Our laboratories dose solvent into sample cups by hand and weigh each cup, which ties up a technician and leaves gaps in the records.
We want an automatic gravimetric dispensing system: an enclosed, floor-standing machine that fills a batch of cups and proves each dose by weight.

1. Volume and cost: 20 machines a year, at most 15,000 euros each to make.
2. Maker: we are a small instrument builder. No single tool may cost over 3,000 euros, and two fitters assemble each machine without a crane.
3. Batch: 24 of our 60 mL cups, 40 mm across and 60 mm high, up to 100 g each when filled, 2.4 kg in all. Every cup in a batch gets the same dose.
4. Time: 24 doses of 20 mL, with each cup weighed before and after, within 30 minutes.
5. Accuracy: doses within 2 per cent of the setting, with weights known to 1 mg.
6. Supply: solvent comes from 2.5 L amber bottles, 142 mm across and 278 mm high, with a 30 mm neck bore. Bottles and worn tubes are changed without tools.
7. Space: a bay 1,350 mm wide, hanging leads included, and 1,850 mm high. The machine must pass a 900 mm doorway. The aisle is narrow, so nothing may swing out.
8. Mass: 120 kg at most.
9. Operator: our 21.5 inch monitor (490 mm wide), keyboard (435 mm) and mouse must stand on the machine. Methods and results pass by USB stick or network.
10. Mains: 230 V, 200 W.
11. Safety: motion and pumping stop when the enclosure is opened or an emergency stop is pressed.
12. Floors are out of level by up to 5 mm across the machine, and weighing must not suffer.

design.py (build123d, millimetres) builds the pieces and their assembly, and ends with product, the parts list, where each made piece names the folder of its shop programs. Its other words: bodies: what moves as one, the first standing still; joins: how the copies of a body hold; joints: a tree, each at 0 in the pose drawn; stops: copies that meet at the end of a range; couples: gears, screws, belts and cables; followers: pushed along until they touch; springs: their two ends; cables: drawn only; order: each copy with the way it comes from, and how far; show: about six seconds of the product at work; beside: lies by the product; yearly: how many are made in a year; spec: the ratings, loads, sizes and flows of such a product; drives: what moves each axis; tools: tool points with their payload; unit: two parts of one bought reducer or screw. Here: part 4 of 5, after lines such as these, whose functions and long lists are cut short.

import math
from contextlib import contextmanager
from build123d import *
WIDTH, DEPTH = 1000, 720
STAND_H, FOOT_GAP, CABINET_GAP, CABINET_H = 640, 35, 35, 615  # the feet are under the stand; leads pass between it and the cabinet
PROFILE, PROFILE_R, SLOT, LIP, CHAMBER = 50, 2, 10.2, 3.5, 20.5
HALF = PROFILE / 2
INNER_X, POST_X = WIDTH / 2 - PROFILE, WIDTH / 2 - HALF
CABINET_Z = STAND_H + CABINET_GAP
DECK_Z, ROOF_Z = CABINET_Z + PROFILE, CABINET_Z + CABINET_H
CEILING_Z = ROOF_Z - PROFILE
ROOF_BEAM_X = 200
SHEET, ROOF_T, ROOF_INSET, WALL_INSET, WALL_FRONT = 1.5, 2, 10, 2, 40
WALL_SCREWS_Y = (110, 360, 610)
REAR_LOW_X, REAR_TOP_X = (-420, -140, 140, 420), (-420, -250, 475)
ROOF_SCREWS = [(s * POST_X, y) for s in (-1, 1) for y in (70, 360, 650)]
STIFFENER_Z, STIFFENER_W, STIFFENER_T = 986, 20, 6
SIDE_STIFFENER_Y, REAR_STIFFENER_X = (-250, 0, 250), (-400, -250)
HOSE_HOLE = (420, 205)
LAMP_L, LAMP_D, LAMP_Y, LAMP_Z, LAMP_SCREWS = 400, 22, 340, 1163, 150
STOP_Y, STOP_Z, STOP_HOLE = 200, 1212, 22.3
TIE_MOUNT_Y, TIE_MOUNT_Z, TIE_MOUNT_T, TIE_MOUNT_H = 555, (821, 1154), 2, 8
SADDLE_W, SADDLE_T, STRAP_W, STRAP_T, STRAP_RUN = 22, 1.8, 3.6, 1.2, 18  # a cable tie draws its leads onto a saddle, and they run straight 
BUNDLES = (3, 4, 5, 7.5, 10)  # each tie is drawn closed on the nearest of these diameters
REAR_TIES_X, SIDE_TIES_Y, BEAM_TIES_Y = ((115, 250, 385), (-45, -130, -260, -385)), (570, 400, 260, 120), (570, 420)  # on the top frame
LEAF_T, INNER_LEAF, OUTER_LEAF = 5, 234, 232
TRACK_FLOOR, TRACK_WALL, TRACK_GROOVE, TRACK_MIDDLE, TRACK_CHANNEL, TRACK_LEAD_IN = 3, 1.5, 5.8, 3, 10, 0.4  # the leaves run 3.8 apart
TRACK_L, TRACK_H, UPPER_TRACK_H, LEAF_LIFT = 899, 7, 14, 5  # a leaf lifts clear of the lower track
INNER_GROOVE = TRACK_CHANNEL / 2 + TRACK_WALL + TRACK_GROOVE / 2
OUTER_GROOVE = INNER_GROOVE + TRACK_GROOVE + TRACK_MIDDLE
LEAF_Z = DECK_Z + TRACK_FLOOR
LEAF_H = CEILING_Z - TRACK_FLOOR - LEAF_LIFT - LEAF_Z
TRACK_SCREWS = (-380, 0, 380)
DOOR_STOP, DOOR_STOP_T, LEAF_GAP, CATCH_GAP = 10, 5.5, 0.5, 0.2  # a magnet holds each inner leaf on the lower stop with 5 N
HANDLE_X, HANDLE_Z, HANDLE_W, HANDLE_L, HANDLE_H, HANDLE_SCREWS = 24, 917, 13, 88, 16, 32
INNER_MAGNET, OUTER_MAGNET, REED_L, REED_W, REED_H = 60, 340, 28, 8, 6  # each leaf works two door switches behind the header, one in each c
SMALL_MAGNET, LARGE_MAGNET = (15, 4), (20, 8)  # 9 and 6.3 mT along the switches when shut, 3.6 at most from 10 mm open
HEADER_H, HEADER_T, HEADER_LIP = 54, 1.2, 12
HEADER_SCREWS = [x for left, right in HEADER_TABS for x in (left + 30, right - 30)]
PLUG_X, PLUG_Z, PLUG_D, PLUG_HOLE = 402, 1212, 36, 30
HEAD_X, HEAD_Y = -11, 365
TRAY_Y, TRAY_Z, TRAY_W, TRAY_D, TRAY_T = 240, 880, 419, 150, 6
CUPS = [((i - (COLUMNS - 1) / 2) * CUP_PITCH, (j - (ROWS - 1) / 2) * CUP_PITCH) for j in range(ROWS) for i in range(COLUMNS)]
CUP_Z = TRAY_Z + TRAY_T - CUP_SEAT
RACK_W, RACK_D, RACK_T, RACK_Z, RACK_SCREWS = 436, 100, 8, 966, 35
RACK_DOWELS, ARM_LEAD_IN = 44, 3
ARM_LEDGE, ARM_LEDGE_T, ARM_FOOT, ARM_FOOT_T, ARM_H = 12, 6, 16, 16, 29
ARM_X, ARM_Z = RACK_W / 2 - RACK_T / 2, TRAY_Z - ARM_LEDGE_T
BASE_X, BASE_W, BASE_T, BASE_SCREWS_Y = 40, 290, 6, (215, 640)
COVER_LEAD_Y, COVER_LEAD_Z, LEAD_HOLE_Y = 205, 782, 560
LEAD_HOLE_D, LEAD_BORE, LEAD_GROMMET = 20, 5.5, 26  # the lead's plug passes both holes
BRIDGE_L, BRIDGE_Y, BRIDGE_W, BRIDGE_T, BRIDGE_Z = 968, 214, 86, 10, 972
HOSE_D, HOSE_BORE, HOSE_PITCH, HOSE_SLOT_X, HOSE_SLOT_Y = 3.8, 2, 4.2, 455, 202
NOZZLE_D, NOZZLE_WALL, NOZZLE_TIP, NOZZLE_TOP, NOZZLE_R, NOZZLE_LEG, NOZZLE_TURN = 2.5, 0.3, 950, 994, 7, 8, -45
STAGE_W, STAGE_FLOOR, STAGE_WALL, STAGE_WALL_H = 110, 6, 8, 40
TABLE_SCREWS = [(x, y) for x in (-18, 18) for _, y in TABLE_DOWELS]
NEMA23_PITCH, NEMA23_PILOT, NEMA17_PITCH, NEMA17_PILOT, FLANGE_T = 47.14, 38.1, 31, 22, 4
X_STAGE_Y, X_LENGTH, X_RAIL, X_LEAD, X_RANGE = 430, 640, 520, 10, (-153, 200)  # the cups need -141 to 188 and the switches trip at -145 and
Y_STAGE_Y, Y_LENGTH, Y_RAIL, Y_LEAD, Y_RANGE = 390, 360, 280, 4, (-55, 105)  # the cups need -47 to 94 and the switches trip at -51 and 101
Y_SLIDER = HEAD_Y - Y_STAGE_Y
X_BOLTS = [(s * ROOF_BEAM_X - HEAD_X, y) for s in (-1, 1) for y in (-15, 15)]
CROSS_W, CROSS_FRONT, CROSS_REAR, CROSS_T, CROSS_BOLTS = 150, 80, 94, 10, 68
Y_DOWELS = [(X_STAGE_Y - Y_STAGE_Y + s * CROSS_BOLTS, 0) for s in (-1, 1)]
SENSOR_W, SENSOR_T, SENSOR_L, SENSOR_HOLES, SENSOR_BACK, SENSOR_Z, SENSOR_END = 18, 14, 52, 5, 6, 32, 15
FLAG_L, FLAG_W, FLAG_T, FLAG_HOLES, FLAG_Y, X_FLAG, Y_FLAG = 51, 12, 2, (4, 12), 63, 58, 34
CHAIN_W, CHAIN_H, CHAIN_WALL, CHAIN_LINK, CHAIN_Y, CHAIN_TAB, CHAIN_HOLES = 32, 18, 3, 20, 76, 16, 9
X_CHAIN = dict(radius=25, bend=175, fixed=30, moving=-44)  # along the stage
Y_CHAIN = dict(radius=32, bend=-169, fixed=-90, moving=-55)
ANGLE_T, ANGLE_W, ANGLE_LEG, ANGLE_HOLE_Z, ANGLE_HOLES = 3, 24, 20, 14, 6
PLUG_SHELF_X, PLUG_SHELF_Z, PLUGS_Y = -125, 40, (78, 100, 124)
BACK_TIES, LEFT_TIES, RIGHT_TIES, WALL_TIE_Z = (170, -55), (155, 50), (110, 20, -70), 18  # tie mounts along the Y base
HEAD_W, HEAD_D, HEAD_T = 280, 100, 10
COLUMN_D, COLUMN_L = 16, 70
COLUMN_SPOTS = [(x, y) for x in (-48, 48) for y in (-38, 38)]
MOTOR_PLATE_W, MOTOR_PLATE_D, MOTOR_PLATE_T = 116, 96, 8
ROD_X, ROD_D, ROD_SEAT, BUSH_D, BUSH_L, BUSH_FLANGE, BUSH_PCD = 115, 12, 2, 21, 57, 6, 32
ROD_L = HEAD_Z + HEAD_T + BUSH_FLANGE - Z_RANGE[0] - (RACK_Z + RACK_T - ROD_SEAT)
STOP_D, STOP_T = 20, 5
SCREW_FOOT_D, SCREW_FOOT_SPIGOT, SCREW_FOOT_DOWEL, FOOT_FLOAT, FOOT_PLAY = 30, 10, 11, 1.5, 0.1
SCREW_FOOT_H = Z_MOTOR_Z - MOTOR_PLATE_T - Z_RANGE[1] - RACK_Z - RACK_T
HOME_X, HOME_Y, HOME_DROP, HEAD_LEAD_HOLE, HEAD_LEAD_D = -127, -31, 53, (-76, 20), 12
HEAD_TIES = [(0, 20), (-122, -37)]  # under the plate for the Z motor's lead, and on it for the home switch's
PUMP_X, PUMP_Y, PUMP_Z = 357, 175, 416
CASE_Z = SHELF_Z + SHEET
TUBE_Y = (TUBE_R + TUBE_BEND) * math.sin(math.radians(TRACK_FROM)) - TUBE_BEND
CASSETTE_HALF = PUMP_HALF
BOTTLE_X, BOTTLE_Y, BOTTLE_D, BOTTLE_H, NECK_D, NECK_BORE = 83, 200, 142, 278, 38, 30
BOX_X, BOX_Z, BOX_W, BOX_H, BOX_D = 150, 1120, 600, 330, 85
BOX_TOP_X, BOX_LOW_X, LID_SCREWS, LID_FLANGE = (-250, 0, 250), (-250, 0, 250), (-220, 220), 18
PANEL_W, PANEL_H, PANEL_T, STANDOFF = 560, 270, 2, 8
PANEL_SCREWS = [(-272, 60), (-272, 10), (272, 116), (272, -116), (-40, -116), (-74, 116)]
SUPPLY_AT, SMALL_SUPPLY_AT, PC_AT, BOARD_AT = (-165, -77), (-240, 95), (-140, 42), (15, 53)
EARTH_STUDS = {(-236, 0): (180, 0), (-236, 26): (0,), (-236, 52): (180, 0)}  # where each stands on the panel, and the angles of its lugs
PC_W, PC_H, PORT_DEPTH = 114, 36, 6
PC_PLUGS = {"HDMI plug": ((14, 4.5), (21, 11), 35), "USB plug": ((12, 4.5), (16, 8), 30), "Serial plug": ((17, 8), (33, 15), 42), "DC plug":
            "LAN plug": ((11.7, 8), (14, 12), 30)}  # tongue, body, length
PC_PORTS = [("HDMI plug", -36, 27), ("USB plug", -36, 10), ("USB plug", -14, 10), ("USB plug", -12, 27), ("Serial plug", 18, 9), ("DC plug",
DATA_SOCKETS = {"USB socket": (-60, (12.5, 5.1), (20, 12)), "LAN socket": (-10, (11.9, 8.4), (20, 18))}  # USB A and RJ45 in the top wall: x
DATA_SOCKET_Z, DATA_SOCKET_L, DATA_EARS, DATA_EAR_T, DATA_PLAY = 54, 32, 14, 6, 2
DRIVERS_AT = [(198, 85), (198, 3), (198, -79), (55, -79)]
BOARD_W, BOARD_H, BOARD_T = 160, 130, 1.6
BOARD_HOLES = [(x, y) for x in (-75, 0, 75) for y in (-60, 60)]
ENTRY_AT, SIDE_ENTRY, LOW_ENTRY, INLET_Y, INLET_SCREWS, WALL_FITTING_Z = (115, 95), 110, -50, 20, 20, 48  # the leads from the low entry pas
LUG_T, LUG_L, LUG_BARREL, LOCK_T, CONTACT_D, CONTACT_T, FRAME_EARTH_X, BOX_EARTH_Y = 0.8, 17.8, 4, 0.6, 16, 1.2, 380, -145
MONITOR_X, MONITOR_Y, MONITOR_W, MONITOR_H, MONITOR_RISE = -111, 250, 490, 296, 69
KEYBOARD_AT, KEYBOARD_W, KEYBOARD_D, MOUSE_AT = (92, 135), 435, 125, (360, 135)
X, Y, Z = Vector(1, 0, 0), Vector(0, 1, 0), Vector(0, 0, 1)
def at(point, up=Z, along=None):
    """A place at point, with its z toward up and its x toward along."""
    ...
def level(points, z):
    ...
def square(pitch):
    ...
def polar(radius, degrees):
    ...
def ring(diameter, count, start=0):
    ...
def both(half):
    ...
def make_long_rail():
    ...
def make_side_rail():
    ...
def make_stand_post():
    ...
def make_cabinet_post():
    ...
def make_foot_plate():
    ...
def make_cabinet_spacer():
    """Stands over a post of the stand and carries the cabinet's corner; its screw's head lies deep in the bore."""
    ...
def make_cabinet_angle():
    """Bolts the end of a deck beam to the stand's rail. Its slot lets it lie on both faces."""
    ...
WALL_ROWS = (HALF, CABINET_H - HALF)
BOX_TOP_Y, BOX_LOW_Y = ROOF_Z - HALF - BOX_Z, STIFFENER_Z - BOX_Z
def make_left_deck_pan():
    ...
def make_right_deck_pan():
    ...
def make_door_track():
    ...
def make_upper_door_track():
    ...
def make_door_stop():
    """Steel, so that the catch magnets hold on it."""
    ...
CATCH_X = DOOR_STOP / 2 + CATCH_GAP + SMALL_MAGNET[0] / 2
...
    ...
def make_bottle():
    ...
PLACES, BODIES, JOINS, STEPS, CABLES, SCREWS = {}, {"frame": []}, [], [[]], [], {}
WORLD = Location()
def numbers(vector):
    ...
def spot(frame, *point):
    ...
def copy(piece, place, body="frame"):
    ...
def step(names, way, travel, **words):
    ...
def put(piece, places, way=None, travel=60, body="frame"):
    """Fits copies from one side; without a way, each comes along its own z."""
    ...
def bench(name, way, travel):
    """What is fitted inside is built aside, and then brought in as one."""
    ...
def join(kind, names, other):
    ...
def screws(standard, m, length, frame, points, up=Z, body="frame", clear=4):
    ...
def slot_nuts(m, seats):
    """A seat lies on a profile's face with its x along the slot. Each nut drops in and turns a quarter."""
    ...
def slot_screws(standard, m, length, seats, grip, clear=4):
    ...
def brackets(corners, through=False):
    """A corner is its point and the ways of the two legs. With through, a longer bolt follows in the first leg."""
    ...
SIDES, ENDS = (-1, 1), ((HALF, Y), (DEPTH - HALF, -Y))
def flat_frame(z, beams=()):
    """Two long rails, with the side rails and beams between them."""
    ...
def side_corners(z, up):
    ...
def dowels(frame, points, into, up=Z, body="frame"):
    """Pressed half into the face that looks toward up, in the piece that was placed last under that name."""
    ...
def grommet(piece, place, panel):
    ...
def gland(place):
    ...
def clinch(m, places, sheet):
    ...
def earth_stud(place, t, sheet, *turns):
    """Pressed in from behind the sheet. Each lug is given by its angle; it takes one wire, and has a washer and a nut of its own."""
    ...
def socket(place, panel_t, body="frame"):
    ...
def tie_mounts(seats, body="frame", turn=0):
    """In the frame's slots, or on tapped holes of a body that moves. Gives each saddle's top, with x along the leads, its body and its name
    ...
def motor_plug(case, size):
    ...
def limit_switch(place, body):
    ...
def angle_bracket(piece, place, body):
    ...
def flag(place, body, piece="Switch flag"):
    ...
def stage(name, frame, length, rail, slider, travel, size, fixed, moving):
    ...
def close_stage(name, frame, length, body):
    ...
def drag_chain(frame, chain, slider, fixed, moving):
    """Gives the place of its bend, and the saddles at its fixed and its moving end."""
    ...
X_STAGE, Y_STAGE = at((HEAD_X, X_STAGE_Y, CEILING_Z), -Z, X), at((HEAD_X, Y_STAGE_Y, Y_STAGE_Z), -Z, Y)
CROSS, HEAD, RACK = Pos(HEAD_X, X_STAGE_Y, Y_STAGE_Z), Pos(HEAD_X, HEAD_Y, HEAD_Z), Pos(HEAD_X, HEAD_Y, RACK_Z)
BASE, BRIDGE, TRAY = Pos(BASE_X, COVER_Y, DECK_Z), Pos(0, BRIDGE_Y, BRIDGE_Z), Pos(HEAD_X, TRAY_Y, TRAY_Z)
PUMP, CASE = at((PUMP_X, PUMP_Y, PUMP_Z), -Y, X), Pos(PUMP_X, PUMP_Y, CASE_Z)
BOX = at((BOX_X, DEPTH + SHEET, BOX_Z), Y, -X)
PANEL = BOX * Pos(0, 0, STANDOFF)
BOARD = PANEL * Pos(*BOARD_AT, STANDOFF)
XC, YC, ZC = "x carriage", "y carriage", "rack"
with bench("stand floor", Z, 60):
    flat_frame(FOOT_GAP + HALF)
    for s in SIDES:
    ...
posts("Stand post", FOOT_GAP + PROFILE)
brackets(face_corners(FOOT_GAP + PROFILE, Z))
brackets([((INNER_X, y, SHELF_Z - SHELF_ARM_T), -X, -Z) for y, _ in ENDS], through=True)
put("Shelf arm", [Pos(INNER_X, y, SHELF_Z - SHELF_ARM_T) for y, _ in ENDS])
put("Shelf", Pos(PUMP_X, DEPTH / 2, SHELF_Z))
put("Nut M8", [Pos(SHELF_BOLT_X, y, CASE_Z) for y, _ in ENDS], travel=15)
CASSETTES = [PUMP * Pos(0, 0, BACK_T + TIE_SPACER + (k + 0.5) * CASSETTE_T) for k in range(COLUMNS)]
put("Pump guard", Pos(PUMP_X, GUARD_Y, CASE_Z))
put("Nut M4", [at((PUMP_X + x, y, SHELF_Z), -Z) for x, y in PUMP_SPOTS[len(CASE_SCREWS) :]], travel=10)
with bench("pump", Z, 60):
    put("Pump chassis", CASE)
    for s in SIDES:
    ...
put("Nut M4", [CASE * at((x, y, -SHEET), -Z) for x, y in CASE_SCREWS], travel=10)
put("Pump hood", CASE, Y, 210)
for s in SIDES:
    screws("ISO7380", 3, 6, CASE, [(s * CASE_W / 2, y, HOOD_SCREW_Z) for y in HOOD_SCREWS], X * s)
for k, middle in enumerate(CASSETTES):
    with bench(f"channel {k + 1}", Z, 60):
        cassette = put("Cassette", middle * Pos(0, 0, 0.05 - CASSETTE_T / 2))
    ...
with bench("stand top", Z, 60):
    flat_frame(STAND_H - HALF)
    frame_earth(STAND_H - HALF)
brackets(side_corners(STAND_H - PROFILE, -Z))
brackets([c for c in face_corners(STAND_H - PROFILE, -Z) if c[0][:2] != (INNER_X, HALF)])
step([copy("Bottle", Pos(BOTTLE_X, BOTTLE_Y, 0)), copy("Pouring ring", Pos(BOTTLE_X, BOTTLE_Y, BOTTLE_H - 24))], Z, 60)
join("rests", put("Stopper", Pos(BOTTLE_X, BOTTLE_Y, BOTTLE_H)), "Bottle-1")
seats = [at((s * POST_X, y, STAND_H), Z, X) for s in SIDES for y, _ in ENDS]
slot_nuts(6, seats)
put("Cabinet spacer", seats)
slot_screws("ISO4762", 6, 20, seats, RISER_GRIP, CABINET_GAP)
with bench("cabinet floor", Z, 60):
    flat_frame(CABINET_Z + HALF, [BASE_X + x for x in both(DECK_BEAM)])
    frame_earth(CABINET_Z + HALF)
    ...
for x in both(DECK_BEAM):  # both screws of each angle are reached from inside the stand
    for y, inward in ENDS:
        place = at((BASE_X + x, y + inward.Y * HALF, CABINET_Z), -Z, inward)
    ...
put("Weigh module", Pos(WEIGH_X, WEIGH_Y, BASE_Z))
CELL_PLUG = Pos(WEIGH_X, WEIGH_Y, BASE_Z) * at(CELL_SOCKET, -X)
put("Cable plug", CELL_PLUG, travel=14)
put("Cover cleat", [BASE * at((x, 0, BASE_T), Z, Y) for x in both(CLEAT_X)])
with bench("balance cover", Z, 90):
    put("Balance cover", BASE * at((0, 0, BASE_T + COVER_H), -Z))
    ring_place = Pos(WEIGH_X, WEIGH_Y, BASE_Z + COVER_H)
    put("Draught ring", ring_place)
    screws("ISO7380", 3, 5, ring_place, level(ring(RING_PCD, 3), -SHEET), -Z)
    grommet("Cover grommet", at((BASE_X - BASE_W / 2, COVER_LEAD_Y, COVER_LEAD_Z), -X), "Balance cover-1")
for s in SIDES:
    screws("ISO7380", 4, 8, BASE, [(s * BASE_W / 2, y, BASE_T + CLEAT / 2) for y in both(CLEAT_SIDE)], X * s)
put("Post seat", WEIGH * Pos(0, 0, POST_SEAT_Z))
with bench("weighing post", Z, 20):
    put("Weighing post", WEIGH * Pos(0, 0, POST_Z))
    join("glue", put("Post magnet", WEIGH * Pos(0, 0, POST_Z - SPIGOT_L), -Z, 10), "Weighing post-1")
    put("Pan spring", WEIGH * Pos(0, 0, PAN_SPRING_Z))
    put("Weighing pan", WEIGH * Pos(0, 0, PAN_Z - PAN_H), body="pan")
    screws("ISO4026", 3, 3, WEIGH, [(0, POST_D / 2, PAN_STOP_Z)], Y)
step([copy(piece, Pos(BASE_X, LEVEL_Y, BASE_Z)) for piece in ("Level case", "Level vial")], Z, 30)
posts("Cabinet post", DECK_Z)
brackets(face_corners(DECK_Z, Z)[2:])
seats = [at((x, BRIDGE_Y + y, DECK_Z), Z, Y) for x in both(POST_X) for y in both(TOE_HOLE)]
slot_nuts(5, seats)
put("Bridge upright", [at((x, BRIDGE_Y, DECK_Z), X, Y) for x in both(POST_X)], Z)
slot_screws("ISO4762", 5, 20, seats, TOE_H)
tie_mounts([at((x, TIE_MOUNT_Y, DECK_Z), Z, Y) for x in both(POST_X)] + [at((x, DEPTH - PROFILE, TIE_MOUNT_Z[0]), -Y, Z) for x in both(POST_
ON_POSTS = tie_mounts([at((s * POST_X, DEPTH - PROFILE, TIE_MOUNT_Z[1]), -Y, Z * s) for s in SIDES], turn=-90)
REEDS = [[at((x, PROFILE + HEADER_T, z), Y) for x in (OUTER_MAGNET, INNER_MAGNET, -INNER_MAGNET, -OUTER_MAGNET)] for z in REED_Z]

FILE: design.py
with bench("top frame", Z, 450):
    flat_frame(ROOF_Z - HALF, both(ROOF_BEAM_X))
    TO_RIGHT, TO_LEFT = (tie_mounts([at((x, DEPTH - HALF, CEILING_Z), -Z, X * s) for x in row]) for s, row in zip((1, -1), REAR_TIES_X))
    ON_SIDE_RAIL = tie_mounts([at((INNER_X, y, ROOF_Z - HALF), -X, -Y) for y in SIDE_TIES_Y])
    ON_BEAM = tie_mounts([at((-ROOF_BEAM_X - HALF, y, ROOF_Z - HALF), -X, -Y) for y in BEAM_TIES_Y])
    seats = [at((x, PROFILE, ROOF_Z - HALF), Y) for x in HEADER_SCREWS]
    slot_nuts(5, seats)
    with bench("header", -Z, 60):
        put("Header", at((0, PROFILE, CEILING_Z), -Y))
        join("snap", put("Header plug", [at((x, PROFILE, PLUG_Z), -Y) for x in both(PLUG_X)], travel=12), "Header-1")
        for channel in REEDS:
            join("glue", put("Door switch", channel, travel=15), "Header-1")
    slot_screws("ISO7380", 5, 12, seats, HEADER_T)
    seats = [X_STAGE * at((x, y, 0), Z, Y) for x, y in X_BOLTS]
    slot_nuts(6, seats)
    with bench("X stage", -Z, 90):
        X_PLUG = stage("X", X_STAGE, X_LENGTH, X_RAIL, 0, X_RANGE, 23, "frame", XC)
    slot_screws("ISO4762", 6, 16, seats, STAGE_FLOOR)
    close_stage("X", X_STAGE, X_LENGTH, "frame")
    put("Cross plate", CROSS, -Z, body=XC)
    screws("ISO4762", 5, 16, CROSS, level(TABLE_SCREWS, 5.5), -Z, XC)
    for s, piece in zip(SIDES, ("Long switch flag", "Switch flag")):
        flag(CROSS * at((s * X_FLAG, -FLAG_Y, 0), -Z, X * s), XC, piece)
    with bench("Y stage", -Z, 90):
        Y_PLUG = stage("Y", Y_STAGE, Y_LENGTH, Y_RAIL, Y_SLIDER, Y_RANGE, 17, XC, YC)
        dowels(Y_STAGE, level(Y_DOWELS, 0), "Y base", -Z, XC)
        close_stage("Y", Y_STAGE, Y_LENGTH, XC)
        PLUG_SHELF = Y_STAGE * at((PLUG_SHELF_X, STAGE_W / 2, PLUG_SHELF_Z), -Z, -X)
        angle_bracket("Plug bracket", PLUG_SHELF, XC)
        HEAD_PLUGS = [PLUG_SHELF * Pos(0, y - STAGE_W / 2, 0) for y in PLUGS_Y]
        for place in HEAD_PLUGS:
            socket(place, ANGLE_T, XC)
        ON_BACK = tie_mounts([Y_STAGE * at((x, 0, 0), -Z, Y * s) for x, s in zip(BACK_TIES, (1, -1))], XC)
        ON_LEFT = tie_mounts([Y_STAGE * at((x, -STAGE_W / 2, WALL_TIE_Z), -Y, X * s) for x, s in zip(LEFT_TIES, (1, -1))], XC)
        ON_RIGHT = tie_mounts([Y_STAGE * at((x, STAGE_W / 2, WALL_TIE_Z), Y, -X) for x in RIGHT_TIES], XC)
    screws("ISO4762", 5, 12, CROSS, level(CROSS_SCREWS, CROSS_T - 5.5), body=XC)
    X_LOOP, ON_X_CHAIN = drag_chain(X_STAGE, X_CHAIN, 0, "frame", XC)
    with bench("head", -Z, 30):
        put("Head plate", HEAD, body=YC)
        put("Column", [HEAD * Pos(x, y, -COLUMN_L) for x, y in COLUMN_SPOTS], -Z, body=YC)
        screws("ISO10642", 5, 20, HEAD, level(COLUMN_SPOTS, HEAD_T), body=YC)
        put("Ball bush", [HEAD * Pos(x, 0, HEAD_T) for x in both(ROD_X)], body=YC)
        screws("ISO4762", 4, 10, HEAD, level(BUSH_SCREWS, HEAD_T + BUSH_FLANGE - 4.1), body=YC)
        for s in SIDES:
            flag(HEAD * at((FLAG_Y, s * Y_FLAG, 0), -Z, Y * s), YC)
        angle_bracket("Home bracket", HEAD * at((HOME_X, HOME_Y, 0), Y, X), YC)
        HOME = HEAD * at((HOME_X, HOME_Y, -HOME_DROP), -Y, -X)
        limit_switch(HOME, YC)
        ON_HEAD = tie_mounts([HEAD * at((*HEAD_TIES[0], 0), -Z, X), HEAD * at((*HEAD_TIES[1], HEAD_T), Z, -X)], YC)
    screws("ISO4762", 5, 20, HEAD, level(HEAD_SCREWS, 0), -Z, YC)
    Y_LOOP, ON_Y_CHAIN = drag_chain(Y_STAGE, Y_CHAIN, Y_SLIDER, XC, YC)
    Z_MOTOR, SCREW_FOOT = HEAD * at((0, 0, -COLUMN_L), -Z, -X), RACK * Pos(0, 0, RACK_T)
    with bench("Z drive", -Z, 70):
        put("Motor plate", HEAD * Pos(0, 0, -COLUMN_L - MOTOR_PLATE_T), body=YC)
        step([copy("Z motor caps", Z_MOTOR * Rot(0, 0, 180), YC), copy("Z motor stator", Z_MOTOR, YC), copy("Z motor rotor", Z_MOTOR, "z rotor"), copy("Z screw", SCREW_FOOT * Pos(0, 0, SCREW_FOOT_H), ZC)], Z, 40)
        screws("ISO4762", 3, 12, Z_MOTOR, level(square(NEMA17_PITCH), MOTOR_PLATE_T), body=YC)
        put("Screw foot", SCREW_FOOT, -Z, 30, ZC)
        dowels(SCREW_FOOT, [(SCREW_FOOT_DOWEL, 0, 0)], "Screw foot", -Z, ZC)
        screws("ISO4026", 4, 8, SCREW_FOOT, [(0, 3 + 8, SCREW_FOOT_H - 7)], Y, ZC)
    screws("ISO4762", 5, 16, Z_MOTOR, level(COLUMN_SPOTS, MOTOR_PLATE_T), body=YC)
    with bench("rack frame", -Z, 170):
        put("Rack top", RACK, body=ZC)
        put("Guide rod", [RACK * Pos(x, 0, RACK_T - ROD_SEAT) for x in both(ROD_X)], body=ZC)
        screws("ISO4762", 6, 16, RACK, [(x, 0, 0) for x in both(ROD_X)], -Z, ZC)
        flag(RACK * at((*Z_FLAG_AT, RACK_T), Z, -X), ZC)
        for piece, x, pin, stop in zip(("Left arm", "Right arm"), both(ARM_X), TRAY_PINS, TRAY_STOPS):
            with bench(f"{piece.lower()}'s side", -Z, 30):
                put("Rack side", at((HEAD_X + x, HEAD_Y, ARM_Z + ARM_H), X, Y), -Z, body=ZC)
                for z, up in ((0, Z), (ARM_Z + ARM_H - RACK_Z, -Z)):
                    dowels(RACK, [(x, y, z) for y in both(RACK_DOWELS)], "Rack side", up, ZC)
            arm = put(piece, Pos(HEAD_X + x, HEAD_Y, ARM_Z), -Z, body=ZC)[0]
            join("press", put("Tray pin", TRAY * Pos(*pin, 0), travel=15, body=ZC) + put("Stop dowel", TRAY * Pos(*stop, -ARM_LEDGE_T), travel=20, body=ZC), arm)
        screws("ISO4762", 4, 20, RACK, level(RACK_SPOTS, RACK_T), body=ZC)
        screws("ISO4762", 4, 40, RACK, level(RACK_SPOTS, ARM_Z - RACK_Z), -Z, ZC)
    put("Stop washer", RACK * at((0, 0, -FOOT_PLAY), -Z), travel=15, body=ZC)
    screws("ISO4762", 6, 16, RACK, [(0, 0, -FOOT_PLAY - STOP_T)], -Z, ZC)
    put("Stop washer", [RACK * Pos(x, 0, RACK_T - ROD_SEAT + ROD_L) for x in both(ROD_X)], travel=15, body=ZC)
    screws("ISO4762", 6, 16, RACK, [(x, 0, RACK_T - ROD_SEAT + ROD_L + STOP_T) for x in both(ROD_X)], body=ZC)
brackets(side_corners(CEILING_Z, -Z))

# Tray, cups and nozzle bridge. A cup that is weighed stays on the pan while the rack sinks.
WEIGHED = {20: "weighed cup", 16: "next cup"}
put("Cup tray", TRAY, travel=40, body=ZC)
for arm in ("Left arm-1", "Right arm-1"):
    join("rests", ["Cup tray-1"], arm)
cups = step([copy("Cup", Pos(HEAD_X + x, TRAY_Y + y, CUP_Z), WEIGHED.get(k, ZC)) for k, (x, y) in enumerate(CUPS)], Z, 15)
join("rests", [cup for k, cup in enumerate(cups) if k not in WEIGHED], "Cup tray-1")
NOZZLE_PLACES = [Pos(x, TRAY_Y, NOZZLE_TIP) * Rot(0, 0, NOZZLE_TURN) for x, _ in NOZZLES]
with bench("bridge", Z, 40):
    put("Bridge", BRIDGE)
    join("glue", put("Bridge rib", BRIDGE * at((0, BRIDGE_W / 2, BRIDGE_T), -Y), Z), "Bridge-1")
    holders = put("Nozzle holder", [BRIDGE * Pos(x, y, BRIDGE_T) for x, y in NOZZLES])
    put("Nut M6", [BRIDGE * at((x, y, 0), -Z) for x, y in NOZZLES], travel=12)
    for nozzle, holder in zip(put("Nozzle", NOZZLE_PLACES, travel=50), holders):
        join("glue", [nozzle], holder)
for pair in (BRIDGE_SPOTS[:2], BRIDGE_SPOTS[2:]):
    screws("ISO7380", 5, 20, BRIDGE, level(pair, BRIDGE_T))

# Doors. The leaves are laid into both tracks on the bench, and the whole slides into the front opening.
TRACKS = Pos(0, HALF, DECK_Z), at((0, HALF, CEILING_Z), -Z, -X)
INNER_Y, OUTER_Y, LEAF_TOP = HALF + INNER_GROOVE, HALF + OUTER_GROOVE, LEAF_Z + LEAF_H


def track_with_stop(piece, place):
    put(piece, place)
    put("Door stop", place * Pos(0, INNER_GROOVE, TRACK_FLOOR), travel=20)
    screws("ISO10642", 3, 8, place, [(0, INNER_GROOVE, 0)], -Z)


seats = [track * Pos(x, 0, 0) for track in TRACKS for x in TRACK_SCREWS]
slot_nuts(5, seats)
with bench("doors", -Y, 70):
    track_with_stop("Door track", TRACKS[0])
    for s, side in zip(SIDES, ("left", "right")):
        door = f"{side} outer door"
        with bench(door, Z, 30):
            leaf = put("Outer leaf", at((s * (INNER_X - OUTER_LEAF), OUTER_Y, LEAF_Z), Y * -s, X * s), body=door)[0]
            join("glue", put("Door magnet", Pos(s * OUTER_MAGNET, OUTER_Y, LEAF_TOP - SMALL_MAGNET[1]), body=door), leaf)
        door = f"{side} door"
        with bench(door, Z, 30):
            leaf = put("Inner leaf", at((0, INNER_Y, LEAF_Z), Y * -s, X * s), body=door)[0]
            join("glue", put("Large door magnet", Pos(s * INNER_MAGNET, INNER_Y, LEAF_TOP - LARGE_MAGNET[1]), -Y, 10, door), leaf)
            join("glue", put("Door magnet", Pos(s * CATCH_X, INNER_Y, LEAF_Z + LEAF_GAP), -Y, 10, door), leaf)
            put("Handle", at((s * HANDLE_X, INNER_Y - LEAF_T / 2, HANDLE_Z), -Y, Z), body=door)
            screws("ISO7380", 4, 14, WORLD, [(s * HANDLE_X, INNER_Y + LEAF_T / 2, HANDLE_Z + z) for z in both(HANDLE_SCREWS)], Y, door)
    with bench("upper track", Z, 30):
        track_with_stop("Upper door track", TRACKS[1])
slot_screws("ISO7380", 5, 12, seats, TRACK_FLOOR, UPPER_TRACK_H)

# Walls, lamps and stop button
STOP = at((WIDTH / 2 + SHEET, STOP_Y, STOP_Z), X, Z) * Rot(0, 0, 90)
for s, piece in zip(SIDES, ("Left wall", "Right wall")):
    face, outside = s * WIDTH / 2, s * (WIDTH / 2 + SHEET)
    seats = [at((face, y, CABINET_Z + z), X * s, Y) for y in WALL_SCREWS_Y for z in WALL_ROWS]
    slot_nuts(5, seats)
    with bench(piece, X * s, 70):
        put(piece, at((min(face, outside), 0, CABINET_Z), X, Y))
        put("Side stiffener", at((face, DEPTH / 2, STIFFENER_Z), X * -s, Y))
        lamp, diffuser = step([copy(part, at((face, LAMP_Y, LAMP_Z), X * -s, Y)) for part in ("Lamp base", "Lamp diffuser")], X * -s, 30)
        join("glue", [diffuser], lamp)  # the lamp is sold with its diffuser clipped on
        screws("ISO7380", 4, 8, WORLD, [(outside, DEPTH / 2 + y, STIFFENER_Z) for y in SIDE_STIFFENER_Y] + [(outside, LAMP_Y + y, LAMP_Z) for y in both(LAMP_SCREWS)], X * s)
        if s > 0:
            step([copy("Stop button body", STOP), copy("Stop button head", STOP)], X, 30)
            put("Stop button nut", STOP * Pos(0, 0, -SHEET - 6), -X, 30)
            put("Stop button contacts", STOP, -X, 30)
    slot_screws("ISO7380", 5, 12, seats, SHEET)
seats = [at((x, DEPTH, CABINET_Z + z), Y) for row, z in zip((REAR_LOW_X, REAR_TOP_X), WALL_ROWS) for x in row]
box_seats = [BOX * Pos(x, BOX_TOP_Y, -SHEET) for x in BOX_TOP_X]
slot_nuts(5, seats + box_seats)
with bench("rear wall", Y, 30):
    put("Rear wall", at((0, DEPTH + SHEET, CABINET_Z), -Y))
    put("Rear stiffener", at((0, DEPTH, STIFFENER_Z), -Y))
    screws("ISO7380", 4, 8, WORLD, [(x, DEPTH + SHEET, STIFFENER_Z) for x in REAR_STIFFENER_X], Y)
    grommet("Grommet", BOX * Pos(*ENTRY_AT, 0), "Rear wall-1")
slot_screws("ISO7380", 5, 12, seats, SHEET)

# Electrics
INLET = BOX * at((-BOX_W / 2, INLET_Y, WALL_FITTING_Z), -X, Z)
with bench("electrics box", Y, 30):
    put("Electrics box", BOX)
    clinch(3, [BOX * at((x, s * (BOX_H / 2 - SHEET), BOX_D - 8), Y * -s) for s in SIDES for x in LID_SCREWS], "Electrics box-1")
    clinch(3, [INLET * at((x, 0, -SHEET), -Z) for x in both(INLET_SCREWS)], "Electrics box-1")
    earth_stud(BOX * at((-BOX_W / 2, BOX_EARTH_Y, WALL_FITTING_Z), X, Y), SHEET, "Electrics box-1", 0, 45)
    join("press", put("Standoff", [BOX * Pos(x, y, 0) for x, y in PANEL_SCREWS], -Y, 12), "Electrics box-1")
slot_screws("ISO7380", 5, 14, box_seats, 2 * SHEET)
screws("ISO7380", 4, 8, BOX, [(x, BOX_LOW_Y, SHEET) for x in BOX_LOW_X])
with bench("electrics panel", Y, 100):
    put("Electrics panel", PANEL)
    join("press", put("Standoff", [PANEL * Pos(x, y, 0) for x, y in about(BOARD_AT, BOARD_HOLES)], -Y, 12), "Electrics panel-1")
    clinch(4, [PANEL * at((x, y, 0), -Z) for x, y in DRIVER_SPOTS], "Electrics panel-1")
    for (x, y), turns in EARTH_STUDS.items():
        earth_stud(PANEL * Pos(x, y, 0), PANEL_T, "Electrics panel-1", *turns)
    for piece, centre, spots, m in (("Power supply", SUPPLY_AT, SUPPLY_HOLES, 4), ("Balance supply", SMALL_SUPPLY_AT, SMALL_SUPPLY_HOLES, 3), ("PC", PC_AT, PC_HOLES, 4)):
        put(piece, PANEL * Pos(*centre, PANEL_T))
        screws("ISO7380", m, 6, PANEL, level(about(centre, spots), 0), -Z)
    put("Stepper driver", [PANEL * Pos(x, y, PANEL_T) for x, y in DRIVERS_AT])
    screws("ISO4762", 4, 10, PANEL, level(DRIVER_SPOTS, PANEL_T + 4))
    put("Control board", BOARD)
    screws("ISO7380", 3, 6, BOARD, level(BOARD_HOLES, BOARD_T))
screws("ISO7380", 3, 6, PANEL, level(PANEL_SCREWS, PANEL_T))
for plug, x, z in sorted(PC_PORTS, key=lambda port: port[2]):
    join("press", put(plug, PANEL * Pos(*PC_AT, PANEL_T) * at((x, PC_W / 2, z), Y), travel=15), "PC-1")
DATA_PLACES = [BOX * at((x, BOX_H / 2 - SHEET, DATA_SOCKET_Z), Y) for x, _, _ in DATA_SOCKETS.values()]
for piece, place in zip(DATA_SOCKETS, DATA_PLACES):
    put(piece, place, Y, 70)
    screws("ISO7380", 3, 6, place, [(x, 0, SHEET) for x in both(DATA_EARS)])
put("Mains inlet", INLET)
screws("ISO10642", 3, 8, INLET, [(x, 0, 3) for x in both(INLET_SCREWS)])
gland(BOX * at((LOW_ENTRY, -BOX_H / 2, WALL_FITTING_Z), -Y))
gland(BOX * at((-BOX_W / 2, SIDE_ENTRY, WALL_FITTING_Z), -X))
put("Electrics lid", BOX * Pos(0, 0, BOX_D))
for s in SIDES:
    screws("ISO7380", 3, 6, BOX, [(x, s * (BOX_H / 2 + SHEET), BOX_D - 8) for x in LID_SCREWS], Y * s)

# The chamber's leads by their diameters, and their ties in the order in which the leads meet them
LEADS = {"X motor": 5, "left limit": 3, "right limit": 3, "left lamp": 4, "right lamp": 4, "stop": 3.5, "doors 0": 2.5, "doors 1": 2.5,
         "Y motor": 5, "Z motor": 4, "head": 5, "rear limit": 3, "home": 3}
DOOR_LEADS, CHAIN_LEADS = ("doors 0", "doors 1"), ("head", "Z motor", "Y motor")
TIED = {name: [] for name in LEADS}


def tie(saddles, bundle, *leads):
    """A cable tie on each saddle. Its leads lie round its inside, each with a share of the turn by its diameter."""
    sizes = [LEADS[name] for name in leads]
    for place, body, holder in saddles:
        strap = copy(f"Cable tie {bundle:g}", place, body)
        STEPS[-1].append({"put": [strap], "in_place": "tied"})
        join("tie", [strap], holder)
        for k, (name, d) in enumerate(zip(leads, sizes)):
            y, z = polar((bundle - d) / 2, 360 * (sum(sizes[:k]) + d / 2) / sum(sizes) - 90)
            TIED[name].append((body, place * Pos(0, y, bundle / 2 + z)))


tie(TO_RIGHT, 10, "X motor", "right limit", "right lamp", "stop", *DOOR_LEADS)
tie(ON_SIDE_RAIL[:1], 10, "X motor", "right limit", "stop", *DOOR_LEADS)
tie(ON_SIDE_RAIL[1:2], 7.5, "right limit", "stop", *DOOR_LEADS)
tie(ON_SIDE_RAIL[2:3], 7.5, "stop", *DOOR_LEADS)
tie(ON_SIDE_RAIL[3:], 5, *DOOR_LEADS)
tie(ON_POSTS[1:], 4, "right lamp")
tie(TO_LEFT[1:2], 7.5, "left lamp", "left limit")
tie(TO_LEFT[2:] + ON_POSTS[:1], 4, "left lamp")
tie(ON_BEAM, 3, "left limit")
tie(TO_LEFT[:1] + ON_X_CHAIN, 10, *CHAIN_LEADS)
tie(ON_LEFT[:1], 5, "Y motor")
tie(ON_LEFT[1:], 4, "Z motor")
tie(ON_BACK[:1], 5, "head")
tie(ON_RIGHT, 7.5, "rear limit", "head")
tie(ON_BACK[1:], 3, "home")
tie(ON_Y_CHAIN, 7.5, "Z motor", "home")
tie(ON_HEAD[:1], 4, "Z motor")
tie(ON_HEAD[1:], 3, "home")

# Roof, and what stands on it
seats = [at((x, y, ROOF_Z), Z, Y) for x, y in ROOF_SCREWS]
slot_nuts(5, seats)
put("Roof", Pos(0, 0, ROOF_Z))
slot_screws("ISO7380", 5, 12, seats, ROOF_T)
TOP = ROOF_Z + ROOF_T
step([copy(piece, Pos(MONITOR_X, MONITOR_Y, TOP)) for piece in ("Monitor", "Screen")], Z, 60)
join("rests", ["Monitor-1", *put("Keyboard", Pos(*KEYBOARD_AT, TOP)), *put("Mouse", Pos(*MOUSE_AT, TOP))], "Roof-1")


# Cables and hoses. A lead of several cores is drawn as one cable, from one of its terminals


def cable(d, finish, *way, radius=None):
    """Straight runs between corners, which are rounded. A body's name holds for the corners after it."""
    body, corners, through = "frame", [], []
    for item in way:
        if isinstance(item, str):
            body = item
        else:
            corners.append((body, Vector(item)))
    for k, (body, p) in enumerate(corners):
        before, after = p - corners[max(k - 1, 0)][1], corners[min(k + 1, len(corners) - 1)][1] - p
        if k in (0, len(corners) - 1):
            through.append([body, numbers(p), numbers((before + after).normalized())])
            continue
        room = min(before.length * (0.95 if k == 1 else 0.48), after.length * (0.95 if k == len(corners) - 2 else 0.48))
        cut = min(max((radius or 4 * d) * math.tan(math.radians(before.get_angle(after)) / 2), 2), room)
        through += [[body, numbers(p - before.normalized() * cut), numbers(before.normalized())], [body, numbers(p + after.normalized() * cut), numbers(after.normalized())]]
    CABLES.append({"d": d, "finish": finish, "through": through})


def lead(place, length):
    """A terminal, and a point straight out from it."""
    return place.position, spot(place, 0, 0, length)


def in_chain(place, chain, across, moving, outward=0):
    """From a drag chain's fixed end round its bend to its moving end."""
    r, middle = chain["radius"] + outward, chain["radius"] + CHAIN_H / 2
    arc = [(-reach, across, middle + rise) for rise, reach in (polar(r / math.cos(math.radians(22.5)), turn) for turn in (22.5, 67.5, 112.5, 157.5))]
    fixed, free = (abs(chain[end] - chain["bend"]) - CHAIN_LINK for end in ("fixed", "moving"))
    return [spot(place, fixed, across, middle + r), *[spot(place, *p) for p in arc], moving, spot(place, free, across, middle - r)]


BLACK, GREY, RED, BLUE, EARTH, HOSE = "black rubber", "grey plastic", "red plastic", "blue plastic", "#9bbf30 plastic", "#cfd0cc plastic"

# The board's connectors, by the middle of their pins
BOARD_PLUGS = {"24 V": (-62, -45), "PC": (-72, -27), "monitor": (-72, -11), **{f"supply {k}": (24 + 15 * k, -45) for k in range(4)}, **{f"signal {k}": (13 + 16 * k, 51) for k in range(4)},
               "stop": (-62, 51), "doors 0": (-50.5, 51), "doors 1": (-41.5, 51), "lamp 0": (-32, 51), "lamp 1": (-20, 51), "keypad": (-5, 51), "limit 0": (66, 35), "limit 1": (66, 21), "head": (63, 5), "USB": (-76, 23)}


def board_plug(name, aside=0):
    height = 12 if name.startswith(("24 V", "PC", "monitor", "supply")) else 7
    return (BOARD_AT[0] + BOARD_PLUGS[name][0] + aside, BOARD_AT[1] + BOARD_PLUGS[name][1], 2 * STANDOFF + BOARD_T + height)


def driver_terminal(k, x):
    return (DRIVERS_AT[k][0] + x, DRIVERS_AT[k][1] + 31, STANDOFF + PANEL_T + 28)


def supply_terminal(k):
    return (SUPPLY_AT[0] + 99, SUPPLY_AT[1] + (k - 4) * 9.5, STANDOFF + PANEL_T + 19.5)


def small_supply_terminal(k):
    return (SMALL_SUPPLY_AT[0] + 22.75, SMALL_SUPPLY_AT[1] + (k - 2) * 9.5, STANDOFF + PANEL_T + 17.5)


def pc_lead(k):
    """The back of a plug at the PC, and the corner in the box from which its lead rises."""
    plug, x, z = PC_PORTS[k]
    x, y, z = PC_AT[0] + x, PC_AT[1] + PC_W / 2 + PC_PLUGS[plug][2], STANDOFF + PANEL_T + z
    return spot(BOX, x, y, z), (x, BOX_H / 2 - 7, z)


def rise(terminal, lane):
    """From a terminal in the box out to the height at which its wire runs."""
    return spot(BOX, *terminal), spot(BOX, terminal[0], terminal[1], lane)


def wire(d, finish, a, b, lane):
    cable(d, finish, *rise(a, lane), *rise(b, lane)[::-1], radius=3 * d)


def to_chamber(terminal, k):
    """Out of the box through the rear wall, as the k-th of eleven cables."""
    x, y = about(ENTRY_AT, ring(20, 10) + [(0, 0)])[k]
    lane = 62 + 5 * (k % 4)
    return *rise(terminal, lane), spot(BOX, x, y, lane), spot(BOX, x, y, -HALF - 2 * (k % 3))

def tied(name, count=1):
    """Straight through the next ties that hold this lead."""
    held, TIED[name] = TIED[name][:count], TIED[name][count:]
    return [item for body, place in held for item in (body, spot(place, -STRAP_RUN, 0, 0), spot(place, STRAP_RUN, 0, 0))]


def to_floor(terminal, k):
    """Out of the box's underside and in between cabinet and stand."""
    x, z = about((LOW_ENTRY, WALL_FITTING_Z), ring(16, 6))[k]
    return *rise(terminal, 66 + 2 * k), spot(BOX, x, -105, 66 + 2 * k), spot(BOX, x, -135, z), spot(BOX, x, STAND_H + 17 - BOX_Z, z), spot(BOX, x, STAND_H + 17 - BOX_Z, -80)


def to_side(terminal, k):
    y, z = about((SIDE_ENTRY, WALL_FITTING_Z), ring(14, 4))[k]
    return *rise(terminal, 54 + 2 * k), spot(BOX, -245, y, 54 + 2 * k), spot(BOX, -275, y, z), spot(BOX, -365 - 6 * k, y, z)


# Mains, earth and supplies
STAND_LUG, CABINET_LUG, MAINS_LUG, LINK_LUG, *STUD_LUGS = (lead(place * at((LUG_L, 0, LUG_BARREL / 2), X), 12) for place in PLACES["Earth lug"])
PANEL_EARTH, SUPPLY_EARTH, STAND_EARTH, SMALL_SUPPLY_EARTH, CABINET_EARTH = ((end, tuple(spot(BOX.inverse(), *beyond))) for end, beyond in STUD_LUGS)
for finish, tab, k in (("brown plastic", (-7, 14), 0), (BLUE, (7, 14), 1)):
    cable(2.6, finish, spot(INLET, *tab, -32), spot(INLET, *tab, -48), spot(BOX, -225, -20 - 10 * k, 60), *rise(supply_terminal(k), 60)[::-1], radius=8)
    wire(2.2, finish, supply_terminal(k), small_supply_terminal(k), 54 + 3 * k)
cable(2.6, EARTH, spot(INLET, 0, -11.5, -32), spot(INLET, 0, -11.5, -48), spot(BOX, -255, -60, 52), spot(BOX, -290, -90, 50), *MAINS_LUG[::-1], radius=8)
cable(2.6, EARTH, *LINK_LUG, spot(BOX, -262, -95, 72), *rise(PANEL_EARTH[1], 68)[::-1], PANEL_EARTH[0], radius=8)
for (end, beyond), terminal, lane in ((SUPPLY_EARTH, supply_terminal(2), 52), (SMALL_SUPPLY_EARTH, small_supply_terminal(2), 50)):
    cable(2.6, EARTH, end, *rise(beyond, lane), *rise(terminal, lane)[::-1], radius=8)
for k, (end, beyond), lug in ((3, STAND_EARTH, STAND_LUG), (4, CABINET_EARTH, CABINET_LUG)):
    cable(2.6, EARTH, end, *to_floor(beyond, k), (310, 635, STAND_H + 17), *lug[::-1])
wire(2.6, RED, supply_terminal(6), board_plug("24 V", 2.54), 50)
wire(2.6, BLACK, supply_terminal(3), board_plug("24 V", -2.54), 54)
PC_ENDS, PC_CORNERS = zip(*map(pc_lead, range(len(PC_PORTS))))
cable(3.5, BLACK, PC_ENDS[5], *rise(PC_CORNERS[5], 62), *rise(board_plug("PC"), 62)[::-1])
cable(3.5, GREY, PC_ENDS[3], *rise(PC_CORNERS[3], 66), *rise(board_plug("USB"), 66)[::-1])  # with an angled plug at the board
for k, place in enumerate(DATA_PLACES):
    back, below = lead(place * at((0, 0, -DATA_SOCKET_L), -Z), 45)
    x, y, z = PC_CORNERS[6 + k]
    cable(4, GREY, PC_ENDS[6 + k], *rise((x, y, z), 72), spot(BOX, x, below.Z - BOX_Z - 20 * k, 72), below - Z * 20 * k, back, radius=12)
for k in range(4):
    wire(4, RED, board_plug(f"supply {k}"), driver_terminal(k, 14), 58 + 2 * k)
    wire(3.5, GREY, board_plug(f"signal {k}"), driver_terminal(k, -28), 54 + 2 * k)

# In the chamber. Each lead is tied soon after the grommet, and then every 180 or less along the top frame.


def to_side_rail(name, terminal, k, count):
    """Along the rear rail, under its corner bracket, and forward through so many ties on the right side rail."""
    rear, side = tied(name, len(TO_RIGHT)), tied(name, count)
    return *to_chamber(terminal, k), *rear, (side[1].X - 2, 655, rear[-1].Z), *side


def to_limit(s):
    """Down into the back of an X switch."""
    x, y = HEAD_X + s * (X_LENGTH / 2 - SENSOR_END), X_STAGE_Y - STAGE_W / 2 - SENSOR_T / 2
    return (x, y, CEILING_Z + 15), (x, y, CEILING_Z - SENSOR_Z + SENSOR_BACK)


cable(LEADS["X motor"], BLACK, *to_side_rail("X motor", driver_terminal(0, 34), 5, 1), (432, 535, 1215), *lead(X_PLUG, 40)[::-1])
cable(LEADS["right limit"], BLACK, *to_side_rail("right limit", board_plug("limit 1"), 4, 2), *to_limit(1))
cable(LEADS["stop"], GREY, *to_side_rail("stop", board_plug("stop"), 6, 3), (420, 222, 1240), (420, STOP_Y, STOP_Z), spot(STOP, 0, 0, -47))
UNDER_TIE = (REAR_TIES_X[1][0], DEPTH - HALF, CEILING_Z - 32)
cable(LEADS["left limit"], BLACK, *to_chamber(board_plug("limit 0"), 8), Vector(UNDER_TIE) - Y * 4, *tied("left limit"), (-200, 660, 1228), (-236, 618, 1228), *tied("left limit", 2), *to_limit(-1))
for k, (s, name, entry, rear) in enumerate(((-1, "left lamp", 9, [UNDER_TIE, *tied("left lamp", len(TO_LEFT) - 1)]), (1, "right lamp", 3, tied("right lamp", len(TO_RIGHT))))):
    x, y = s * (WIDTH / 2 - 8), LAMP_Y + LAMP_L / 2
    cable(LEADS[name], BLACK, *to_chamber(board_plug(f"lamp {k}"), entry), *rear, (s * 425, 665, 1195), (s * 430, 660, TIE_MOUNT_Z[1]), *tied(name), (x, y + 40, LAMP_Z - 4), (x, y, LAMP_Z), radius=30)


def from_reed(place, s):
    """Out of one end of a door switch, along the header."""
    return lead(place * at((s * REED_L / 2, 0, REED_H / 2), X * s), 16)


for name, channel, entry in zip(DOOR_LEADS, REEDS, (7, 10)):
    cable(LEADS[name], BLACK, *to_side_rail(name, board_plug(name), entry, len(ON_SIDE_RAIL)), (395, 98, channel[0].position.Z), *from_reed(channel[0], 1)[::-1])
    for right, left in zip(channel, channel[1:]):
        cable(LEADS[name], BLACK, from_reed(right, -1)[0], from_reed(left, 1)[0])


for loop, chain, fixed, moving in ((X_LOOP, X_CHAIN, "frame", XC), (Y_LOOP, Y_CHAIN, XC, YC)):
    for strand in range(4):
        cable(CHAIN_W / 4, "#2c2c30 plastic", fixed, *in_chain(loop, chain, (strand - 1.5) * CHAIN_W / 4, moving, (CHAIN_H - CHAIN_W / 4) / 2))


def through_chain(name, loop, chain, across, moving):
    """Tied to both end links, so that the lead can't creep in the chain."""
    return *tied(name), *in_chain(loop, chain, across, moving), *tied(name)


def through_x_chain(name, terminal):
    k = CHAIN_LEADS.index(name)
    rear, way = tied(name), through_chain(name, X_LOOP, X_CHAIN, 7 * (k - 1), XC)
    x = -95 + 6 * k
    return *to_chamber(terminal, k), *rear, (x, rear[-1].Y, rear[-1].Z), (x, way[1].Y, way[1].Z), *way


X_CHAIN_Y = X_STAGE_Y + CHAIN_Y
cable(LEADS["Y motor"], BLACK, *through_x_chain("Y motor", driver_terminal(1, 34)), (-104, X_CHAIN_Y - 6, 1142), *tied("Y motor"), *lead(Y_PLUG, 40)[::-1])
Z_PLUG = motor_plug(Z_MOTOR * Rot(0, 0, 180), 17)
lead_x, lead_y = HEAD_X + HEAD_LEAD_HOLE[0], HEAD_Y + HEAD_LEAD_HOLE[1]
cable(LEADS["Z motor"], BLACK, *through_x_chain("Z motor", driver_terminal(2, 34)), (-104, X_CHAIN_Y - 20, 1146), *tied("Z motor"), (-86, 364, 1146), *through_chain("Z motor", Y_LOOP, Y_CHAIN, -5, YC)[:-1],
      (lead_x, lead_y, 1098), (lead_x, lead_y, 1068), *tied("Z motor"), (84, 380, 1070), (90, 412, 1060), (40, 422, 1040), *lead(Z_PLUG, 28)[::-1], radius=12)
cable(LEADS["head"], GREY, *through_x_chain("head", board_plug("head")), (-100, 560, 1172), *tied("head"), (62, 560, 1170), *tied("head", len(ON_RIGHT)),
      *lead(HEAD_PLUGS[0] * at((0, 0, -10.5), -X), 26)[::-1], radius=15)
for k, finish in enumerate((RED, BLUE)):
    cable(1.5, finish, XC, *lead(HEAD_PLUGS[k] * at((0, 0, -8), -Z), 8), *lead(HEAD_PLUGS[k + 1] * at((0, 0, -8), -Z), 8)[::-1])
front, rear = (Y_STAGE * at((s * (Y_LENGTH / 2 - SENSOR_END), STAGE_W / 2 + SENSOR_T / 2, SENSOR_Z - SENSOR_BACK), -Z) for s in SIDES)
tops = [place * Pos(0, 0, 34) for place in HEAD_PLUGS]
cable(3, BLACK, XC, *lead(front, 34), (88, 232, 1172), (100, 240, 1128), (74, 240, 1122), (62, 246, 1180), *lead(tops[0], 26)[::-1], radius=10)
cable(LEADS["rear limit"], BLACK, XC, *lead(rear, 18), *tied("rear limit", len(ON_RIGHT)), (70, 290, 1178), *lead(tops[1], 26)[::-1], radius=10)
cable(LEADS["home"], BLACK, XC, *lead(tops[2], 24), (138, 280, 1172), (134, 290, 1142), (96, 300, 1170), *tied("home"), *through_chain("home", Y_LOOP, Y_CHAIN, 5, YC),
      (-108, 375, 1103), (-108, 335, 1103), *tied("home"), (-168, 328, 1082), *lead(HOME * at((0, -SENSOR_BACK, SENSOR_T / 2), -Y), 18)[::-1], radius=10)

# To the pump and the balance
cable(5, BLACK, *to_floor(driver_terminal(3, 34), 0), (345, 330, 650), (345, 170, 540), (313, 150, 450), *lead(CASE * Pos(0, 60, 0) * at(CASE_LEAD, -Y), 85)[::-1], (311, 262, PUMP_Z), PUMP_PLUG.position, radius=15)
ON_SHELF = level([(272, 205), (263, 255), (263, 325), (282, 400), (320, 460)], CASE_Z + 2)
cable(4, BLACK, *to_floor(board_plug("keypad"), 1), (345, 330, 645), (345, 174, 536), (312, 162, 450), (288, 162, 380), *ON_SHELF, *lead(KEYPAD_SOCKET * Pos(0, 0, 34), 50)[::-1], radius=30)
cable(2, GREY, spot(KEYPAD_SOCKET, 0, 0, -8), spot(KEYPAD_SOCKET, 0, 0, -40), spot(CASE, 0, 130, 120), *lead(KEYPAD * at((0, 0, 0), -Z), 20)[::-1])
lead_x, lead_y = BASE_X + LEAD_HOLE[0], LEAD_HOLE_Y
cable(5, BLACK, PC_ENDS[4], *to_floor(PC_CORNERS[4], 2), (lead_x, lead_y, STAND_H + 17), (lead_x, lead_y, 760), (-122, 530, 745), (-124, 330, 790), (-127, COVER_LEAD_Y, COVER_LEAD_Z), (-82, COVER_LEAD_Y, COVER_LEAD_Z),
      *lead(CELL_PLUG * Pos(0, 0, 34), 28)[::-1], radius=15)
cable(2.5, BLACK, *rise(small_supply_terminal(4), 58), *rise(PC_CORNERS[4], 58)[::-1], PC_ENDS[4])

# On the roof
cable(5, BLACK, PC_ENDS[0], *to_side(PC_CORNERS[0], 1), (560, 600, 1190), (660, 420, 1172), (702, 380, 1190), (680, 380, 1224), (590, 380, 1286), (480, 370, 1304), (190, 300, 1300), (130, 290, 1380), (60, 290, 1410), (20, 290, 1420), radius=45)
cable(4, BLACK, PC_ENDS[1], *to_side(PC_CORNERS[1], 2), (590, 430, 1200), (640, 420, 1200), (668, 420, 1180), (645, 420, 1156), (595, 425, 1164), (545, 440, 1230), (520, 420, 1308), (450, 290, 1308), (385, 260, 1358), (355, 260, 1378), (335, 260, 1345), (310, 250, 1302), (360, 240, 1298), (360, 190, 1298), radius=25)
cable(4, BLACK, PC_ENDS[2], *to_side(PC_CORNERS[2], 3), (530, 560, 1306), (400, 440, 1300), (300, 290, 1300), (302, 280, 1348), (274, 280, 1350), (268, 290, 1312), (246, 300, 1338), (280, 306, 1400), (284, 306, 1436), (266, 300, 1432), (258, 296, 1360), (250, 280, 1300), (200, 240, 1298), (200, 197.5, 1298), radius=16)
cable(5, BLACK, *to_side(board_plug("monitor"), 0), (524, 640, 1308), (300, 520, 1300), (70, 330, 1300), (35, 305, 1334), (-5, 300, 1324), (-45, 300, 1345), (-54, 304, 1385), (-54, 304, 1420), (-54, 290, 1440), radius=20)
cable(4, BLACK, (30, 284, 1400), (20, 312, 1372), (-70, 320, 1340), (-130, 330, 1308), (-146, 300, 1316), (-160, 304, 1380), (-160, 290, 1420), radius=20)

# Eight channels: bottle to pump, and pump to nozzle
for k, (middle, nozzle) in enumerate(zip(CASSETTES, NOZZLE_PLACES[::-1])):
    inlet, outlet = (middle * at((s * (CASSETTE_HALF + 8), TUBE_Y, 0), X * s) for s in SIDES)
    x, y = about((BOTTLE_X, BOTTLE_Y), STOPPER_HOLES)[k]
    lane = (3.5 - k) * HOSE_PITCH
    cable(HOSE_D, HOSE, (x, y, 12), (x, y, 310 + 2 * (k % 3)), (140, 170 + lane, 322), (218, 140 + lane, 312), (246, 125 + 1.4 * lane, 384), *lead(inlet, 30)[::-1], radius=22)
    hole = about(HOSE_HOLE, [((k % 2 - 0.5) * HOSE_PITCH, lane / 2)])[0]
    y, z = HOSE_SLOT_Y + lane, BRIDGE_Z + BRIDGE_T + HOSE_D / 2 + 0.2
    mouth = nozzle * at((NOZZLE_R + NOZZLE_LEG, 0, NOZZLE_TOP - NOZZLE_TIP), X)
    cable(HOSE_D, HOSE, *lead(outlet, 42), (430, 135 + 1.5 * lane, 510), (*hole, 640), (*hole, 748), (HOSE_SLOT_X, y, 800), (HOSE_SLOT_X, y, 1000), (380, y, z + 6), (250, y, z),
          (mouth.position.X + 62, y, z), *lead(mouth, 14)[::-1], radius=14)


def copies(piece, shape):
    return [place * shape for place in PLACES[piece]]


if __name__ == "__main__":
    assembly = Compound(children=[
        *copies("Long rail", make_long_rail()),  # Long rail
        *copies("Side rail", make_side_rail()),  # Side rail
        *copies("Hammer nut M8", make_hammer_nut(8)),  # Hammer nut M8
        *copies("Corner bracket", make_corner_bracket()),  # Corner bracket
        *copies("Stand post", make_stand_post()),  # Stand post
        *copies("Shelf arm", make_shelf_arm()),  # Shelf arm
        *copies("Shelf", make_shelf()),  # Shelf
        *copies("Nut M8", make_nut(8, 13, 6.8)),  # Nut M8
        *copies("Pump guard", make_pump_guard()),  # Pump guard
        *copies("Nut M4", make_nut(4, 7, 3.2)),  # Nut M4
        *copies("Pump chassis", make_pump_chassis()),  # Pump chassis
        *copies("Clinch nut M3", make_clinch_nut(3)),  # Clinch nut M3
        *copies("Pump back plate", make_pump_back_plate()),  # Pump back plate
        *copies("Bearing 6000 outer ring", make_bearing_ring("6000", inner=False)),  # Bearing 6000 outer ring
        *copies("Bearing 6000 inner ring", make_bearing_ring("6000", inner=True)),  # Bearing 6000 inner ring
        *copies("Tie rod", make_tie_rod()),  # Tie rod
        *copies("Cassette spacer", make_cassette_spacer()),  # Cassette spacer
        *copies("Pump shaft", make_pump_shaft()),  # Pump shaft
        *copies("Rotor disc", make_rotor_disc()),  # Rotor disc
        *copies("Roller", make_roller()),  # Roller
        *copies("Roller bearing outer ring", make_roller_bearing(inner=False)),  # Roller bearing outer ring
        *copies("Roller bearing inner ring", make_roller_bearing(inner=True)),  # Roller bearing inner ring
        *copies("Bearing spacer", make_bearing_spacer()),  # Bearing spacer
        *copies("Bearing 688 outer ring", make_bearing_ring("688", inner=False)),  # Bearing 688 outer ring
        *copies("Bearing 688 inner ring", make_bearing_ring("688", inner=True)),  # Bearing 688 inner ring
        *copies("Pump front plate", make_pump_front_plate()),  # Pump front plate
        *copies("Pump face", make_pump_face()),  # Pump face
        *copies("Coupling 8 to 8", make_coupling(8)),  # Coupling 8 to 8
        *copies("Motor housing", make_motor_housing()),  # Motor housing
        *copies("Stepper 23 caps", make_motor_caps(23)),  # Stepper 23 caps
        *copies("Stepper 23 stator", make_motor_stator(23)),  # Stepper 23 stator
        *copies("Stepper 23 shaft", make_motor_shaft(23)),  # Stepper 23 shaft
        *copies("Strain relief", make_strain_relief()),  # Strain relief
        *copies("Panel socket", make_panel_socket()),  # Panel socket
        *copies("Socket nut", make_nut(12, 14, 2)),  # Socket nut
        *copies("Cable plug", make_cable_plug()),  # Cable plug
        *copies("Pump keypad", make_box(80, 44, 2)),  # Pump keypad
        *copies("Pump hood", make_pump_hood()),  # Pump hood
        *copies("Cassette", make_cassette()),  # Cassette
        *copies("Adjuster insert", make_insert()),  # Adjuster insert
        *copies("Trim knob", make_trim_knob()),  # Trim knob
        *copies("Pump tube", make_pump_tube()),  # Pump tube
        *copies("Tube connector", make_tube_connector()),  # Tube connector
        *copies("Hammer nut M5", make_hammer_nut(5)),  # Hammer nut M5
        *copies("Lock washer", make_sleeve(5.3, 10, LOCK_T)),  # Lock washer
        *copies("Contact washer", make_sleeve(5.3, CONTACT_D, CONTACT_T)),  # Contact washer
        *copies("Earth lug", make_earth_lug()),  # Earth lug
        *copies("Bottle", make_bottle()),  # Bottle
        *copies("Pouring ring", make_sleeve(NECK_D, NECK_D + 5, 6)),  # Pouring ring
        *copies("Stopper", make_stopper()),  # Stopper
        *copies("Hammer nut M6", make_hammer_nut(6)),  # Hammer nut M6
        *copies("Foot plate", make_foot_plate()),  # Foot plate
        *copies("Levelling foot", make_levelling_foot()),  # Levelling foot
        *copies("Thin nut M10", make_nut(10, 16, 5)),  # Thin nut M10
        *copies("Cabinet spacer", make_cabinet_spacer()),  # Cabinet spacer
        *copies("Cabinet angle", make_cabinet_angle()),  # Cabinet angle
        *copies("Left deck pan", make_left_deck_pan()),  # Left deck pan
        *copies("Right deck pan", make_right_deck_pan()),  # Right deck pan
        *copies("Deck shim", make_deck_shim()),  # Deck shim
        *copies("Grommet", make_grommet()),  # Grommet
        *copies("Base plate", make_base_plate()),  # Base plate
        *copies("Plate grommet", make_grommet(LEAD_HOLE_D, LEAD_BORE, LEAD_GROMMET, BASE_T)),  # Plate grommet
        *copies("Weigh module", make_weigh_module()),  # Weigh module
        *copies("Cover cleat", make_cover_cleat()),  # Cover cleat
        *copies("Balance cover", make_balance_cover()),  # Balance cover
        *copies("Draught ring", make_draught_ring()),  # Draught ring
        *copies("Cover grommet", make_grommet(LEAD_HOLE_D, LEAD_BORE, LEAD_GROMMET)),  # Cover grommet
        *copies("Post seat", make_post_seat()),  # Post seat
        *copies("Post magnet", make_pot_magnet()),  # Post magnet
        *copies("Pan spring", make_pan_spring()),  # Pan spring
        *copies("Weighing post", make_weighing_post()),  # Weighing post
        *copies("Weighing pan", make_weighing_pan()),  # Weighing pan
        *copies("Level case", make_level_case()),  # Level case
        *copies("Level vial", make_level_vial()),  # Level vial
        *copies("Cabinet post", make_cabinet_post()),  # Cabinet post
        *copies("Bridge upright", make_bridge_upright()),  # Bridge upright
        *copies("Tie mount", make_tie_mount()),  # Tie mount
        *copies("Cable tie 3", make_cable_tie(BUNDLES[0])),  # Cable tie 3
        *copies("Cable tie 4", make_cable_tie(BUNDLES[1])),  # Cable tie 4
        *copies("Cable tie 5", make_cable_tie(BUNDLES[2])),  # Cable tie 5
        *copies("Cable tie 7.5", make_cable_tie(BUNDLES[3])),  # Cable tie 7.5
        *copies("Cable tie 10", make_cable_tie(BUNDLES[4])),  # Cable tie 10
        *copies("Door track", make_door_track()),  # Door track
        *copies("Door stop", make_door_stop()),  # Door stop
        *copies("Outer leaf", make_outer_leaf()),  # Outer leaf
        *copies("Door magnet", make_box(SMALL_MAGNET[0], LEAF_T, SMALL_MAGNET[1])),  # Door magnet
        *copies("Large door magnet", make_box(LARGE_MAGNET[0], LEAF_T, LARGE_MAGNET[1])),  # Large door magnet
        *copies("Inner leaf", make_inner_leaf()),  # Inner leaf
        *copies("Handle", make_handle()),  # Handle
        *copies("Upper door track", make_upper_door_track()),  # Upper door track
        *copies("Door switch", make_box(REED_L, REED_W, REED_H)),  # Door switch
        *copies("Header", make_header()),  # Header
        *copies("Header plug", make_header_plug()),  # Header plug
        *copies("X base", make_x_base()),  # X base
        *copies("X rail", make_rail(X_RAIL)),  # X rail
        *copies("X carriage", make_carriage()),  # X carriage
        *copies("Stop block", make_stop_block()),  # Stop block
        *copies("Buffer", make_buffer()),  # Buffer
        *copies("Slider", make_slider()),  # Slider
